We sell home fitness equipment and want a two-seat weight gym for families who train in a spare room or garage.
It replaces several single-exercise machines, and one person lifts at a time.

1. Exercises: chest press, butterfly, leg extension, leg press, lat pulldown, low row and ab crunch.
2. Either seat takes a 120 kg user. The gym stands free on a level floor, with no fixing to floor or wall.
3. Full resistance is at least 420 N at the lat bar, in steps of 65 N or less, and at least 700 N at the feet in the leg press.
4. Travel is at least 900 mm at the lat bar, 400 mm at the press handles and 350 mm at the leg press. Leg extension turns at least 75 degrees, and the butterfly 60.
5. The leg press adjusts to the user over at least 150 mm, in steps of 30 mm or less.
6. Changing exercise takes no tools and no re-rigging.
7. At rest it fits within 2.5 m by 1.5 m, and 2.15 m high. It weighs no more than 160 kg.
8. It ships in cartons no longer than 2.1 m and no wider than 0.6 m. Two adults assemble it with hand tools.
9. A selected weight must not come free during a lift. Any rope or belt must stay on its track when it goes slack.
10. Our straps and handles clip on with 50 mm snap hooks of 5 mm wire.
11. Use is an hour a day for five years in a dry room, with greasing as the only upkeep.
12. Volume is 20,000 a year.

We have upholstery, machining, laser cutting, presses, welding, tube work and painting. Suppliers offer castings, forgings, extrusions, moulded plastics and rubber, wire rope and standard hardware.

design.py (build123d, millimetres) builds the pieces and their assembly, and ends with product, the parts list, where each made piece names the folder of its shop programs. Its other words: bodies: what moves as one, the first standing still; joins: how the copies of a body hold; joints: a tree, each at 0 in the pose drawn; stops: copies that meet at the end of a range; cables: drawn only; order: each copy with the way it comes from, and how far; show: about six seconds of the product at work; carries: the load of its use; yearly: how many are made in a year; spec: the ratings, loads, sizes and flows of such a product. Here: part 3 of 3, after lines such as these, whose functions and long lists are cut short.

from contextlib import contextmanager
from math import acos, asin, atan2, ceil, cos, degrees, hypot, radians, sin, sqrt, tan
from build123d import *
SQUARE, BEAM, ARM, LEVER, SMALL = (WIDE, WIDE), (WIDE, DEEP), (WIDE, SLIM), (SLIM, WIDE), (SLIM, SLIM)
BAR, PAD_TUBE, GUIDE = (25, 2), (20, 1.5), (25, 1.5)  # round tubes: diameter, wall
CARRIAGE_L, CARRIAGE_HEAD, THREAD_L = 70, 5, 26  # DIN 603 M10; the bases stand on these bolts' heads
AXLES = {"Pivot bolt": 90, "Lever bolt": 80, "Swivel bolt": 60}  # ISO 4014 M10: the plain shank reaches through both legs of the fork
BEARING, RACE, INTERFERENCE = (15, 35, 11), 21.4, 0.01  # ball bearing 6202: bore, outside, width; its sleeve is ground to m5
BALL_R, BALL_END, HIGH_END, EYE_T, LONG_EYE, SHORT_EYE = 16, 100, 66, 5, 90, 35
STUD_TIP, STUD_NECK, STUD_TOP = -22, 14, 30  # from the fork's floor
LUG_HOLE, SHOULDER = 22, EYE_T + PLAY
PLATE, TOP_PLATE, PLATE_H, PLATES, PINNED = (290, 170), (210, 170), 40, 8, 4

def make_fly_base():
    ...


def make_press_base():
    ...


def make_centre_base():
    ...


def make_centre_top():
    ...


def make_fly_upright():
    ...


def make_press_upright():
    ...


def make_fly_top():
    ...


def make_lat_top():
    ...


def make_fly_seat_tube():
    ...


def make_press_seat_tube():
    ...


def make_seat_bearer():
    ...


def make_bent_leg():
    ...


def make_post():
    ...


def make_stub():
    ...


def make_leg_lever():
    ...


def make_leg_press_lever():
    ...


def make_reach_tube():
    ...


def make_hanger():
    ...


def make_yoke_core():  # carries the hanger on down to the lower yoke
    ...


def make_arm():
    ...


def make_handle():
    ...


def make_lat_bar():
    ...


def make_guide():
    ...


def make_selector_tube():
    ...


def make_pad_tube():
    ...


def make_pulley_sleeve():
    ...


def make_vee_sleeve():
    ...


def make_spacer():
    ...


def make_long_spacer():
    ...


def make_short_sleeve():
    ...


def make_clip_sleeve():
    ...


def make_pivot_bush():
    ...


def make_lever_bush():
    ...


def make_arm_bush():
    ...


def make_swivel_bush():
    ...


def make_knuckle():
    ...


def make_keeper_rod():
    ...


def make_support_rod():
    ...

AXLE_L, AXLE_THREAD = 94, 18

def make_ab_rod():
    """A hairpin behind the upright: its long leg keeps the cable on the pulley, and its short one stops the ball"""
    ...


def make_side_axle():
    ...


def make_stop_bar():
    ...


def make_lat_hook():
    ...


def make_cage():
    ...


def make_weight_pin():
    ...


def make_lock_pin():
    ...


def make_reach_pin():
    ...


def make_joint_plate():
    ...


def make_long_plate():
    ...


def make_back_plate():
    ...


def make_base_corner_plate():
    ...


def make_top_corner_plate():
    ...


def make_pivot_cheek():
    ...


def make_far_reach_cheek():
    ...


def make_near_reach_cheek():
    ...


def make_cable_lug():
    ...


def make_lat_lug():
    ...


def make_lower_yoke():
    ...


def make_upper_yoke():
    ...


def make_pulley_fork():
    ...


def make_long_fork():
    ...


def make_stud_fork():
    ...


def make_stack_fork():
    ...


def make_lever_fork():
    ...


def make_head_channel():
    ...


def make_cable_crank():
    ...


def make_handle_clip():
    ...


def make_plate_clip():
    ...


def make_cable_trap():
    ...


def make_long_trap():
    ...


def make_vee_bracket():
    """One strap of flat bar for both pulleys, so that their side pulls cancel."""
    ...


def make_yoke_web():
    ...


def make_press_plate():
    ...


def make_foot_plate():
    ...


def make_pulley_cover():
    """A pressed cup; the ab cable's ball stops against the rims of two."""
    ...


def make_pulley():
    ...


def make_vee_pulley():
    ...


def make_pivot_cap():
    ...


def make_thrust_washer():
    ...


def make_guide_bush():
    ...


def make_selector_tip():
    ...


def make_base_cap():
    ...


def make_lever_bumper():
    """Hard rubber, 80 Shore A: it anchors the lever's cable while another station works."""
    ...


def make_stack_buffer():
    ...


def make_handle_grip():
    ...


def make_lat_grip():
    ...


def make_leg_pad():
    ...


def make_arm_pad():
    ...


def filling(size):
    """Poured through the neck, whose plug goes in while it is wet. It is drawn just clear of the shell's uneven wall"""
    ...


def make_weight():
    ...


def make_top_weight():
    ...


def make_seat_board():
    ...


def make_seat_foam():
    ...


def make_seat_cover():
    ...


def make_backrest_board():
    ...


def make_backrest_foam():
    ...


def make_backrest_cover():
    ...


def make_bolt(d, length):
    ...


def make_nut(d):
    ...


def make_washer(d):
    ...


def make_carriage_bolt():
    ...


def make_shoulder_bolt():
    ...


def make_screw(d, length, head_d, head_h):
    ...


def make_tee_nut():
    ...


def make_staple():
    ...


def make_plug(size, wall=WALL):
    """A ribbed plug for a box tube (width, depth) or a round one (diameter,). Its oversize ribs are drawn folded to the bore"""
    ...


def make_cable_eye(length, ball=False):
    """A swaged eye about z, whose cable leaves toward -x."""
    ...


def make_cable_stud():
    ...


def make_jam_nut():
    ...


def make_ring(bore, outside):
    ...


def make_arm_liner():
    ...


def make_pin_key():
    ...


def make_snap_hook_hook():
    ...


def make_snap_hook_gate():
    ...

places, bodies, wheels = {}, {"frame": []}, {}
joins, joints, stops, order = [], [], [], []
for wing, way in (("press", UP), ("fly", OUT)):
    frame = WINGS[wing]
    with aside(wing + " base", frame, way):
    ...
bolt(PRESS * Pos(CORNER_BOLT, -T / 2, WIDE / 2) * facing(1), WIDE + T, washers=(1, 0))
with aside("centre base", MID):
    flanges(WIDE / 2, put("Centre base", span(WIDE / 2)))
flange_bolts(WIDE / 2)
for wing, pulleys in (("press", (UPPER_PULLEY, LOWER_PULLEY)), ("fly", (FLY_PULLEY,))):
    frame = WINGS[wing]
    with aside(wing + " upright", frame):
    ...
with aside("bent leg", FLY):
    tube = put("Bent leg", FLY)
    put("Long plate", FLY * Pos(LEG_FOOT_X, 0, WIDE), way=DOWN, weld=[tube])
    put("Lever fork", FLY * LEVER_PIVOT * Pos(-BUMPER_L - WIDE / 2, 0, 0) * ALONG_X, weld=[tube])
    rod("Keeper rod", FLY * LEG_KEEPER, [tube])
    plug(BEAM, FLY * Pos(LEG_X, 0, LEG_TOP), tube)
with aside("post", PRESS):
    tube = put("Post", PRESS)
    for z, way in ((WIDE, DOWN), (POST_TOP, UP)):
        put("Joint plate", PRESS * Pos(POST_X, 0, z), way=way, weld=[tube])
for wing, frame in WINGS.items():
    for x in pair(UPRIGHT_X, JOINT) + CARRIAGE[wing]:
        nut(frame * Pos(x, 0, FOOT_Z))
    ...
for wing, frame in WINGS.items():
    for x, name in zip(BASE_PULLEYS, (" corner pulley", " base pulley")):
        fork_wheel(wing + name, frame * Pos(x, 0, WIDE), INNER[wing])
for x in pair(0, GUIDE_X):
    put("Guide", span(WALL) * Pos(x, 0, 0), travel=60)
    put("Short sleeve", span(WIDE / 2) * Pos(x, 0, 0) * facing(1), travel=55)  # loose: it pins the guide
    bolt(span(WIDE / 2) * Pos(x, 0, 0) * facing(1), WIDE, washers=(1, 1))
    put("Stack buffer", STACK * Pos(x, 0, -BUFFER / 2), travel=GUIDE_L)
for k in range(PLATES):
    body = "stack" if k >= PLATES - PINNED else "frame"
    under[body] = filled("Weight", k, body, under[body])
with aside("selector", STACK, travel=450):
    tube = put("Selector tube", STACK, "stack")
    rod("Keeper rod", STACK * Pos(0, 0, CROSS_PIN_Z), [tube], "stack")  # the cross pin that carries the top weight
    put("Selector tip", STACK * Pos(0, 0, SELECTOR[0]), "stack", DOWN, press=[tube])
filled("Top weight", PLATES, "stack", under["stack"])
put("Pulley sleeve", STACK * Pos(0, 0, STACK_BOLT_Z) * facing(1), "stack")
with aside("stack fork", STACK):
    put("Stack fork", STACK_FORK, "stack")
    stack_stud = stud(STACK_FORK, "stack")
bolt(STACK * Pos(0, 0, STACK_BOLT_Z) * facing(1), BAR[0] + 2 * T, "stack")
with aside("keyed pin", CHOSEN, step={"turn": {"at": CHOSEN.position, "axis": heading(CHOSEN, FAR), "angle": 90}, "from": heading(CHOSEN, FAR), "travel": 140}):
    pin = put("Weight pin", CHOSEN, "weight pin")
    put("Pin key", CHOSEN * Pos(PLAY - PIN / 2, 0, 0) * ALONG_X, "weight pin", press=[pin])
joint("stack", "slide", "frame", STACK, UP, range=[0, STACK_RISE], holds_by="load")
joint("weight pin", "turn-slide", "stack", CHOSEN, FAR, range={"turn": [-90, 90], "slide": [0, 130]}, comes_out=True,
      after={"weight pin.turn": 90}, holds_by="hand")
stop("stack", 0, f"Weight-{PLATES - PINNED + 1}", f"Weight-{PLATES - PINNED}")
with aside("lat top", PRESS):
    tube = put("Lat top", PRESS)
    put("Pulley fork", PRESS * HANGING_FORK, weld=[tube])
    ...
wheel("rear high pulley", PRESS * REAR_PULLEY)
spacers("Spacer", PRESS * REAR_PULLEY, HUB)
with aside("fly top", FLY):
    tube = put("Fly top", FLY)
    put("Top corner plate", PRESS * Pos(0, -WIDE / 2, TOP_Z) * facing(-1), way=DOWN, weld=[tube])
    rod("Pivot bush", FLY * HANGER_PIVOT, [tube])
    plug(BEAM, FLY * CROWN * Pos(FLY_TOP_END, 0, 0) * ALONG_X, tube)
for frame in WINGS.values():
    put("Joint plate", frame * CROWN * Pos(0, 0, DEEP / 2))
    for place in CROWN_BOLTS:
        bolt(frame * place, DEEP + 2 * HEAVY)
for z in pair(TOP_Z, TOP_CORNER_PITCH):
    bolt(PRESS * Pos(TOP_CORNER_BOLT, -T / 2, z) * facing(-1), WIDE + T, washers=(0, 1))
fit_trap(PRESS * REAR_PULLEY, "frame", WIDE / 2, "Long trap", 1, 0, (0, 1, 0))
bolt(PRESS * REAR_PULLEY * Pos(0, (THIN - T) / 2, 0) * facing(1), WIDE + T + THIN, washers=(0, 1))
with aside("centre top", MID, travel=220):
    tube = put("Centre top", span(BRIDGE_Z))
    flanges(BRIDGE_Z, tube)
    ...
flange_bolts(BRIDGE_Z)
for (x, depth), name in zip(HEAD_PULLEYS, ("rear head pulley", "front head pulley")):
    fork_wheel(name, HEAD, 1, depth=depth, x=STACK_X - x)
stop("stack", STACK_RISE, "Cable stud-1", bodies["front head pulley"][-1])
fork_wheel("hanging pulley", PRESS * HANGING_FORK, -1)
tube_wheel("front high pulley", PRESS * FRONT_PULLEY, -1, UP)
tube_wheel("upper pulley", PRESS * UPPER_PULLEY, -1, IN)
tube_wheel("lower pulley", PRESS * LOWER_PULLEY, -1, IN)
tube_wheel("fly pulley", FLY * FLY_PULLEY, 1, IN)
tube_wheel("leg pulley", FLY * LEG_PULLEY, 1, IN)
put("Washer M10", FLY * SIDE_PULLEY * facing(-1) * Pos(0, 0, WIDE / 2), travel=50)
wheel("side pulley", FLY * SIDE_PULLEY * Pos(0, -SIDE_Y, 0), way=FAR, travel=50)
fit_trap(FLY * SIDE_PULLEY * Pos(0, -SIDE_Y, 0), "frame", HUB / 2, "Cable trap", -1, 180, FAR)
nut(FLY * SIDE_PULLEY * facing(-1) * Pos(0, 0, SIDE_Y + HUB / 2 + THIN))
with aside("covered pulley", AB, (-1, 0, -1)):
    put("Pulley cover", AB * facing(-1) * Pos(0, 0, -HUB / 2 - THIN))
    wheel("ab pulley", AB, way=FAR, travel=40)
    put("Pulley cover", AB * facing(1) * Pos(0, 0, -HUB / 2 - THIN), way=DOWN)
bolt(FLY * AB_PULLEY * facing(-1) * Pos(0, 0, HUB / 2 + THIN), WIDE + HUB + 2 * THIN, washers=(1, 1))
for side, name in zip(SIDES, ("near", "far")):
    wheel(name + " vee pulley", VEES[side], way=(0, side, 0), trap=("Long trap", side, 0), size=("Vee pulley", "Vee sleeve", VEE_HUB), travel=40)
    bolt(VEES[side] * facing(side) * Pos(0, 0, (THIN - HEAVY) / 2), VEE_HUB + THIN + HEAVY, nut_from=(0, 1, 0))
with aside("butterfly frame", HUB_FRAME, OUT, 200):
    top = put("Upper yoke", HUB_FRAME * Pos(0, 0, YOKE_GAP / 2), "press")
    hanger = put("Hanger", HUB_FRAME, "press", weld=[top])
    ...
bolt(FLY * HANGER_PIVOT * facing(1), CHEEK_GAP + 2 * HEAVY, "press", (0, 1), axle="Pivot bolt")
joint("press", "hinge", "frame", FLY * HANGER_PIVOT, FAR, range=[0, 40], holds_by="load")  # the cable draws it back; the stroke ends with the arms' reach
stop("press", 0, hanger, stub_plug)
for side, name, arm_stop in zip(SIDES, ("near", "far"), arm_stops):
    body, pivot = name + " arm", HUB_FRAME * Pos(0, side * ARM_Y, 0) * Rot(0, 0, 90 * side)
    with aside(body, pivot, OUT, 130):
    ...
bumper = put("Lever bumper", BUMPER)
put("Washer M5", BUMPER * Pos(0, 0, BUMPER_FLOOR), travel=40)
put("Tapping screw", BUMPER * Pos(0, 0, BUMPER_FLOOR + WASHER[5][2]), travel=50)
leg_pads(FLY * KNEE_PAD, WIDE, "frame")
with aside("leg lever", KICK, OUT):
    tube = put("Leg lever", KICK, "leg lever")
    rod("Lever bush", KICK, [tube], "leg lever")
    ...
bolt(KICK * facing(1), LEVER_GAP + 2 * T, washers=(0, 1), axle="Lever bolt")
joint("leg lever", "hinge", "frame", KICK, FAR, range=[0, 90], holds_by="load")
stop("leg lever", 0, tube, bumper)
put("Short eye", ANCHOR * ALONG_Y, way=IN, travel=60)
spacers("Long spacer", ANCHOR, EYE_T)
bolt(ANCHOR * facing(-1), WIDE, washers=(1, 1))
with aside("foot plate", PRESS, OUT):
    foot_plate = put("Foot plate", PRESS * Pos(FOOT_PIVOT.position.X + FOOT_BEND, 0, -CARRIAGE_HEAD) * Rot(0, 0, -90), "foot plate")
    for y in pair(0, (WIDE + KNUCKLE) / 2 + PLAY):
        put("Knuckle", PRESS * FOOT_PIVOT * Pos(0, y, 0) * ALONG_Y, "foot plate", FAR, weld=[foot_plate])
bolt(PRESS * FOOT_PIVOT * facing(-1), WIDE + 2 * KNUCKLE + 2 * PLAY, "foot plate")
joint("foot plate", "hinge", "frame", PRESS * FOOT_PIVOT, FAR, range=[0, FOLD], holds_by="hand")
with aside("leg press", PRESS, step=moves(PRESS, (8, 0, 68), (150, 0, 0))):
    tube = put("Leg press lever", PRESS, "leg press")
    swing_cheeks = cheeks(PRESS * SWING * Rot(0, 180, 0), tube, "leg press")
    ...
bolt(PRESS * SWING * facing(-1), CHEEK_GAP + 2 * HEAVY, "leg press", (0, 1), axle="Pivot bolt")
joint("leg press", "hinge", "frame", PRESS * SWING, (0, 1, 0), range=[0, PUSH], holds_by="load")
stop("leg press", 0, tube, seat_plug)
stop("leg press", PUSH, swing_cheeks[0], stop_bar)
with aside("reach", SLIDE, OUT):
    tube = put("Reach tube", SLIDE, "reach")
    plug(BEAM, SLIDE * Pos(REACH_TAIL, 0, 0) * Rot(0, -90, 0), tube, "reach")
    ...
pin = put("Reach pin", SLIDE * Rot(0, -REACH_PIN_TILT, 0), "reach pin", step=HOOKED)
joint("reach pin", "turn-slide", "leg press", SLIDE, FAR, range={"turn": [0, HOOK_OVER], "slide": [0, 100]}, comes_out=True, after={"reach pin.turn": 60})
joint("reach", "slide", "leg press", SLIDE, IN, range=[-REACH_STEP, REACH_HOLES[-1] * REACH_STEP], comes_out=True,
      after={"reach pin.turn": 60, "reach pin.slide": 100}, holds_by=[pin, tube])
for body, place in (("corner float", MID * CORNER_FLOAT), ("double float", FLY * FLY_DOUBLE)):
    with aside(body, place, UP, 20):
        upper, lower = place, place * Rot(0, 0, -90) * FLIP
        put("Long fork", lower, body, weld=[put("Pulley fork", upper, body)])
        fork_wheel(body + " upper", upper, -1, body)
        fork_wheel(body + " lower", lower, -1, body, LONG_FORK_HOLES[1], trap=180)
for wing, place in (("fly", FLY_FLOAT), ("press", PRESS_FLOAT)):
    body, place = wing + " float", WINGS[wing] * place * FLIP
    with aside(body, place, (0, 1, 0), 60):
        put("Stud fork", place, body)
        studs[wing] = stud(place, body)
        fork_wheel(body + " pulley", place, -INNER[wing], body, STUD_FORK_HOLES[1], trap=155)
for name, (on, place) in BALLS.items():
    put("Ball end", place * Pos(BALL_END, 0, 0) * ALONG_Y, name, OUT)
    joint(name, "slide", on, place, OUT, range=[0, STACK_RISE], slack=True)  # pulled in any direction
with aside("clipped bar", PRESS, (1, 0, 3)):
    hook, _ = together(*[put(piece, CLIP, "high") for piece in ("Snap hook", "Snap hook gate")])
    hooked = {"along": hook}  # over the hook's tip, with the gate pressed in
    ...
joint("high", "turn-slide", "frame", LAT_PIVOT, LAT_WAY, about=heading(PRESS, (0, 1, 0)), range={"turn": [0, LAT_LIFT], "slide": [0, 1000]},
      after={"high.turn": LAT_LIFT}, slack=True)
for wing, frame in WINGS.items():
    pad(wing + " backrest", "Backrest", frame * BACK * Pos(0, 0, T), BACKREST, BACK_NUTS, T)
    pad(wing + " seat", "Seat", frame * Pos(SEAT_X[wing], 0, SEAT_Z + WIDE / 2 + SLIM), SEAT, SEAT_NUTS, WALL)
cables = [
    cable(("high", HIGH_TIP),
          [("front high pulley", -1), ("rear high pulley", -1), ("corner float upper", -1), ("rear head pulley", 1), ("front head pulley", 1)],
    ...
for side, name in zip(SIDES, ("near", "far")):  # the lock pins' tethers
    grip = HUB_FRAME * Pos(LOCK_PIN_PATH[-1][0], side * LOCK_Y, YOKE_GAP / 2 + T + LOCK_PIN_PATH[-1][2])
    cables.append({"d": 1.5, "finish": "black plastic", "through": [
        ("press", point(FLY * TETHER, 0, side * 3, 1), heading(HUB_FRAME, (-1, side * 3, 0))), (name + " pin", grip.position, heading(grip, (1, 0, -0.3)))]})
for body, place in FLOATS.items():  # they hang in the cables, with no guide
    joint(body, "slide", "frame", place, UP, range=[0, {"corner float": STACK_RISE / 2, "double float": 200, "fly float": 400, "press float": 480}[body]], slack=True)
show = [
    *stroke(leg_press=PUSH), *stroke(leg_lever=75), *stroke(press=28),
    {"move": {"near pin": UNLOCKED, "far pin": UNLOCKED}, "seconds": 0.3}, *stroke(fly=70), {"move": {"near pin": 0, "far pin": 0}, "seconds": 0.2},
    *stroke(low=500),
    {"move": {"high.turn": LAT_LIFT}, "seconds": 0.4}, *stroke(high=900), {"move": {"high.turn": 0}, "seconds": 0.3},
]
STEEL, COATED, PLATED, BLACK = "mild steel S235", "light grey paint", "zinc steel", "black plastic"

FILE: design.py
MADE = [
    (STEEL, COATED, """Fly base, Press base, Centre base, Centre top, Fly upright, Press upright, Fly top, Lat top, Fly seat tube, Press seat tube, Seat bearer,
     Bent leg, Post, Stub, Leg lever, Leg press lever, Reach tube, Hanger, Yoke core, Arm, Handle, Lat bar, Pivot bush, Lever bush, Arm bush, Swivel bush, Knuckle,
     Short sleeve, Clip sleeve, Keeper rod, Support rod, Ab rod, Lat hook, Back plate, Base corner plate, Top corner plate,
     Far reach cheek, Near reach cheek, Cable lug, Lat lug, Lower yoke, Upper yoke, Pulley fork, Long fork, Stack fork, Lever fork, Head channel, Cable crank,
     Handle clip, Plate clip, Yoke web, Press plate, Foot plate, Selector tube"""),
    ("structural steel S355", COATED, "Joint plate, Long plate, Pivot cheek, Vee bracket, Stud fork, Side axle, Cage, Stop bar"),
    (STEEL, PLATED, "Pad tube, Spacer, Long spacer, Weight pin, Lock pin, Reach pin, Cable trap, Long trap"),
    (STEEL, "blackened steel", "Pulley sleeve, Vee sleeve"),
    ("galvanised steel DX51D", PLATED, "Guide"),
    (STEEL, "black paint", "Pulley cover"),
    ("HDPE", "dark grey plastic", "Weight, Top weight"),
    ("PA6", BLACK, "Pulley, Vee pulley, Thrust washer"),
    ("PP", BLACK, "Guide bush, Base cap"),
    ("PA6-GF30", BLACK, "Pivot cap"),
    ("rubber NR", "black rubber", "Lever bumper, Stack buffer"),
    ("TPE", "black rubber", "Lat grip, Selector tip"),
    ("foam", "black foam", "Leg pad, Arm pad, Handle grip, Seat foam, Backrest foam"),
    ("plywood", "plywood", "Seat board, Backrest board"),
    ("fabric", BLACK, "Seat cover, Backrest cover"),  # vinyl on a knitted back
]

pieces = {name: {"folder": name.lower().replace(" ", "_"), "material": material, "finish": finish}
          for material, finish, names in MADE for name in map(str.strip, names.split(","))}
pieces["Side axle"]["threads"] = [{"male": True, "d": 10, "pitch": 1.5, "from": [0, 0, -AXLE_L / 2], "to": [0, 0, AXLE_THREAD - AXLE_L / 2]}]


def bought(name, what, grams, material="mild steel", finish=PLATED, thread=None):
    pieces[name] = {"bought": what, "material": material, "finish": finish, "grams": grams}
    if thread:
        male, d, pitch, z0, z1 = thread
        pieces[name]["threads"] = [{"male": male, "d": d, "pitch": pitch, "from": [0, 0, z0], "to": [0, 0, z1]}]


for name in places:
    kind, _, size = name.partition(" ")
    if kind in ("Bolt", "Locknut", "Washer"):
        pieces[name] = {"bought": {"Bolt": "ISO4017 ", "Locknut": "ISO10511 ", "Washer": "ISO7089 "}[kind] + size}
    elif kind == "Plug":
        bought(name, f"ribbed tube end plug for tube {size}", 12 if "x" in size else 3, "polyethylene", BLACK)
pieces["Jam nut"], pieces["Tapping screw"] = {"bought": "ISO4032 M8"}, {"bought": "TAPPING 4.2x13"}
bought("Carriage bolt", "carriage bolt M10 x 70, DIN 603, class 4.6, zinc plated", 47, thread=(True, 10, 1.5, -CARRIAGE_L, THREAD_L - CARRIAGE_L))
for name, length in AXLES.items():
    bought(name, f"hexagon bolt with plain shank M10 x {length}, ISO 4014, class 10.9", round(10 + 0.6 * length), "alloy steel 42CrMo4", thread=(True, 10, 1.5, -length, THREAD_L - length))
pieces["Bearing inner ring"], pieces["Bearing outer ring"] = {"bought": "BEARING 6202"}, {"bought": "BEARING 6202"}
bought("Pin key", "spring pin 4 x 14, ISO 8752", 0.9, "spring steel", "blackened steel")
bought("Arm liner", "PTFE-lined steel bush 10 x 12 x 20, ISO 3547", 5)
bought("Weight filling", "iron-ore concrete, 3.6 kg a litre, poured", 5415, "concrete", "grey paint")  # 5.67 kg with its shell
bought("Top weight filling", "concrete, 2.4 kg a litre, poured", 2530, "concrete", "grey paint")  # 2.72 kg with its shell
bought("Shoulder bolt", "hexagon shoulder bolt M8, shoulder 10 x 5.5", 18, thread=(True, 8, 1.25, -SHOULDER - 15, -SHOULDER))
bought("Tee nut", "tee nut M6 x 9, four prongs, steel", 3.8, thread=(False, 6, 1, -7.7, 1.3))
bought("Staple", "staple 80/8, crown 12.8 x leg 8, upholstery", 0.13)
bought("Snap hook", "snap hook DIN 5299 C 50 x 5, zinc steel, 100 kg", 13.3)
bought("Snap hook gate", pieces["Snap hook"]["bought"], 3.7)
bought("Cable stud", "swaged M8 stud of a 5 mm gym cable, 8 kN", 24, thread=(True, 8, 1.25, STUD_TIP, STUD_NECK))
bought("Short eye", "short swaged eye of a 5 mm gym cable, 8 kN", 25)
bought("Long eye", "long swaged eye of a 5 mm gym cable, 8 kN", 60)
bought("Ball end", "eye with nylon stop ball, screwed over the swaged nipple of a threaded 5 mm gym cable, 8 kN", 80)
bought("High end", "short swaged eye with nylon stop ball of a 5 mm gym cable, 8 kN", 55)


def copies(name, shape):
    return [place * shape for place in places[name]]


if __name__ == "__main__":
    assembly = Compound(children=[
        *copies("Fly base", make_fly_base()),  # Fly base
        *copies("Press base", make_press_base()),  # Press base
        *copies("Centre base", make_centre_base()),  # Centre base
        *copies("Centre top", make_centre_top()),  # Centre top
        *copies("Fly upright", make_fly_upright()),  # Fly upright
        *copies("Press upright", make_press_upright()),  # Press upright
        *copies("Fly top", make_fly_top()),  # Fly top
        *copies("Lat top", make_lat_top()),  # Lat top
        *copies("Fly seat tube", make_fly_seat_tube()),  # Fly seat tube
        *copies("Press seat tube", make_press_seat_tube()),  # Press seat tube
        *copies("Seat bearer", make_seat_bearer()),  # Seat bearer
        *copies("Bent leg", make_bent_leg()),  # Bent leg
        *copies("Post", make_post()),  # Post
        *copies("Stub", make_stub()),  # Stub
        *copies("Leg lever", make_leg_lever()),  # Leg lever
        *copies("Leg press lever", make_leg_press_lever()),  # Leg press lever
        *copies("Reach tube", make_reach_tube()),  # Reach tube
        *copies("Hanger", make_hanger()),  # Hanger
        *copies("Yoke core", make_yoke_core()),  # Yoke core
        *copies("Short sleeve", make_short_sleeve()),  # Short sleeve
        *copies("Clip sleeve", make_clip_sleeve()),  # Clip sleeve
        *copies("Arm", make_arm()),  # Arm
        *copies("Handle", make_handle()),  # Handle
        *copies("Lat bar", make_lat_bar()),  # Lat bar
        *copies("Pivot bush", make_pivot_bush()),  # Pivot bush
        *copies("Lever bush", make_lever_bush()),  # Lever bush
        *copies("Arm bush", make_arm_bush()),  # Arm bush
        *copies("Swivel bush", make_swivel_bush()),  # Swivel bush
        *copies("Knuckle", make_knuckle()),  # Knuckle
        *copies("Keeper rod", make_keeper_rod()),  # Keeper rod
        *copies("Support rod", make_support_rod()),  # Support rod
        *copies("Ab rod", make_ab_rod()),  # Ab rod
        *copies("Side axle", make_side_axle()),  # Side axle
        *copies("Stop bar", make_stop_bar()),  # Stop bar
        *copies("Lat hook", make_lat_hook()),  # Lat hook
        *copies("Cage", make_cage()),  # Cage
        *copies("Joint plate", make_joint_plate()),  # Joint plate
        *copies("Long plate", make_long_plate()),  # Long plate
        *copies("Back plate", make_back_plate()),  # Back plate
        *copies("Base corner plate", make_base_corner_plate()),  # Base corner plate
        *copies("Top corner plate", make_top_corner_plate()),  # Top corner plate
        *copies("Pivot cheek", make_pivot_cheek()),  # Pivot cheek
        *copies("Far reach cheek", make_far_reach_cheek()),  # Far reach cheek
        *copies("Near reach cheek", make_near_reach_cheek()),  # Near reach cheek
        *copies("Cable lug", make_cable_lug()),  # Cable lug
        *copies("Lat lug", make_lat_lug()),  # Lat lug
        *copies("Lower yoke", make_lower_yoke()),  # Lower yoke
        *copies("Upper yoke", make_upper_yoke()),  # Upper yoke
        *copies("Pulley fork", make_pulley_fork()),  # Pulley fork
        *copies("Long fork", make_long_fork()),  # Long fork
        *copies("Stud fork", make_stud_fork()),  # Stud fork
        *copies("Stack fork", make_stack_fork()),  # Stack fork
        *copies("Lever fork", make_lever_fork()),  # Lever fork
        *copies("Head channel", make_head_channel()),  # Head channel
        *copies("Cable crank", make_cable_crank()),  # Cable crank
        *copies("Handle clip", make_handle_clip()),  # Handle clip

        *copies("Plate clip", make_plate_clip()),  # Plate clip

        *copies("Vee bracket", make_vee_bracket()),  # Vee bracket
        *copies("Yoke web", make_yoke_web()),  # Yoke web
        *copies("Press plate", make_press_plate()),  # Press plate
        *copies("Foot plate", make_foot_plate()),  # Foot plate
        *copies("Selector tube", make_selector_tube()),  # Selector tube
        *copies("Pad tube", make_pad_tube()),  # Pad tube
        *copies("Pulley sleeve", make_pulley_sleeve()),  # Pulley sleeve
        *copies("Vee sleeve", make_vee_sleeve()),  # Vee sleeve
        *copies("Spacer", make_spacer()),  # Spacer
        *copies("Long spacer", make_long_spacer()),  # Long spacer
        *copies("Weight pin", make_weight_pin()),  # Weight pin
        *copies("Lock pin", make_lock_pin()),  # Lock pin
        *copies("Reach pin", make_reach_pin()),  # Reach pin
        *copies("Cable trap", make_cable_trap()),  # Cable trap
        *copies("Long trap", make_long_trap()),  # Long trap
        *copies("Guide", make_guide()),  # Guide
        *copies("Weight", make_weight()),  # Weight
        *copies("Top weight", make_top_weight()),  # Top weight
        *copies("Pulley", make_pulley()),  # Pulley
        *copies("Vee pulley", make_vee_pulley()),  # Vee pulley
        *copies("Pulley cover", make_pulley_cover()),  # Pulley cover
        *copies("Guide bush", make_guide_bush()),  # Guide bush
        *copies("Selector tip", make_selector_tip()),  # Selector tip
        *copies("Base cap", make_base_cap()),  # Base cap
        *copies("Pivot cap", make_pivot_cap()),  # Pivot cap
        *copies("Thrust washer", make_thrust_washer()),  # Thrust washer
        *copies("Lever bumper", make_lever_bumper()),  # Lever bumper
        *copies("Stack buffer", make_stack_buffer()),  # Stack buffer
        *copies("Lat grip", make_lat_grip()),  # Lat grip
        *copies("Leg pad", make_leg_pad()),  # Leg pad
        *copies("Arm pad", make_arm_pad()),  # Arm pad
        *copies("Handle grip", make_handle_grip()),  # Handle grip
        *copies("Seat foam", make_seat_foam()),  # Seat foam
        *copies("Backrest foam", make_backrest_foam()),  # Backrest foam
        *copies("Seat board", make_seat_board()),  # Seat board
        *copies("Backrest board", make_backrest_board()),  # Backrest board
        *copies("Seat cover", make_seat_cover()),  # Seat cover
        *copies("Backrest cover", make_backrest_cover()),  # Backrest cover
        *copies("Plug 50x50", make_plug(SQUARE)),  # Plug 50x50
        *copies("Washer M10", make_washer(10)),  # Washer M10
        *copies("Locknut M10", make_nut(10)),  # Locknut M10
        *copies("Plug 40x40", make_plug(SMALL)),  # Plug 40x40
        *copies("Plug 50x70", make_plug(BEAM)),  # Plug 50x70
        *copies("Washer M8", make_washer(8)),  # Washer M8
        *copies("Locknut M8", make_nut(8)),  # Locknut M8
        *copies("Plug 40x50", make_plug(LEVER)),  # Plug 40x50
        *copies("Plug 25", make_plug(BAR[:1])),  # Plug 25
        *copies("Washer M5", make_washer(5)),  # Washer M5
        *copies("Plug 20", make_plug(PAD_TUBE[:1], PAD_TUBE[1])),  # Plug 20
        *copies("Washer M6", make_washer(6)),  # Washer M6
        *copies("Bolt M6x16", make_bolt(6, 16)),  # Bolt M6x16
        *copies("Bolt M8x65", make_bolt(8, 65)),  # Bolt M8x65
        *copies("Bolt M10x45", make_bolt(10, 45)),  # Bolt M10x45
        *copies("Bolt M10x50", make_bolt(10, 50)),  # Bolt M10x50
        *copies("Bolt M10x55", make_bolt(10, 55)),  # Bolt M10x55
        *copies("Bolt M10x70", make_bolt(10, 70)),  # Bolt M10x70
        *copies("Bolt M10x75", make_bolt(10, 75)),  # Bolt M10x75
        *copies("Bolt M10x95", make_bolt(10, 95)),  # Bolt M10x95
        *copies("Bolt M10x100", make_bolt(10, 100)),  # Bolt M10x100
        *copies("Bolt M10x130", make_bolt(10, 130)),  # Bolt M10x130
        *copies("Pivot bolt", make_bolt(10, AXLES["Pivot bolt"])),  # Pivot bolt
        *copies("Lever bolt", make_bolt(10, AXLES["Lever bolt"])),  # Lever bolt
        *copies("Swivel bolt", make_bolt(10, AXLES["Swivel bolt"])),  # Swivel bolt
        *copies("Bearing inner ring", make_ring(BEARING[0], RACE)),  # Bearing inner ring
        *copies("Bearing outer ring", make_ring(RACE, BEARING[1])),  # Bearing outer ring
        *copies("Weight filling", filling(PLATE)),  # Weight filling
        *copies("Top weight filling", filling(TOP_PLATE)),  # Top weight filling
        *copies("Pin key", make_pin_key()),  # Pin key
        *copies("Arm liner", make_arm_liner()),  # Arm liner
        *copies("Jam nut", make_jam_nut()),  # Jam nut
        *copies("Tapping screw", make_screw(4.2, 13, 8, 3.5)),  # Tapping screw
        *copies("Carriage bolt", make_carriage_bolt()),  # Carriage bolt
        *copies("Shoulder bolt", make_shoulder_bolt()),  # Shoulder bolt
        *copies("Tee nut", make_tee_nut()),  # Tee nut
        *copies("Staple", make_staple()),  # Staple
        *copies("Snap hook", make_snap_hook_hook()),  # Snap hook
        *copies("Snap hook gate", make_snap_hook_gate()),  # Snap hook gate
        *copies("Cable stud", make_cable_stud()),  # Cable stud
        *copies("Short eye", make_cable_eye(SHORT_EYE)),  # Short eye
        *copies("Long eye", make_cable_eye(LONG_EYE)),  # Long eye
        *copies("Ball end", make_cable_eye(BALL_END, ball=True)),  # Ball end
        *copies("High end", make_cable_eye(HIGH_END, ball=True)),  # High end
    ])

USER = 1335  # newtons: 136 kg
FULL_STACK = {"leg press": 1150, "press": 740, "leg lever": 900}  # newtons at the feet or hands, with the pulleys' friction
product = {
    "name": "Two-seat home gym",
    "yearly": 20000,
    "pieces": pieces,
    "bodies": bodies,
    "joins": joins,
    "joints": joints,
    "stops": stops,
    "cables": cables,
    "order": order,
    "show": show,
    "carries": [{"on": [f"Seat cover-{k}"], "newtons": USER} for k in (1, 2)],
    "spec": {"size": [2212, 1326, 1940], "grams": 137000, "loads": [{"joint": name, "newtons": force} for name, force in FULL_STACK.items()]},
}
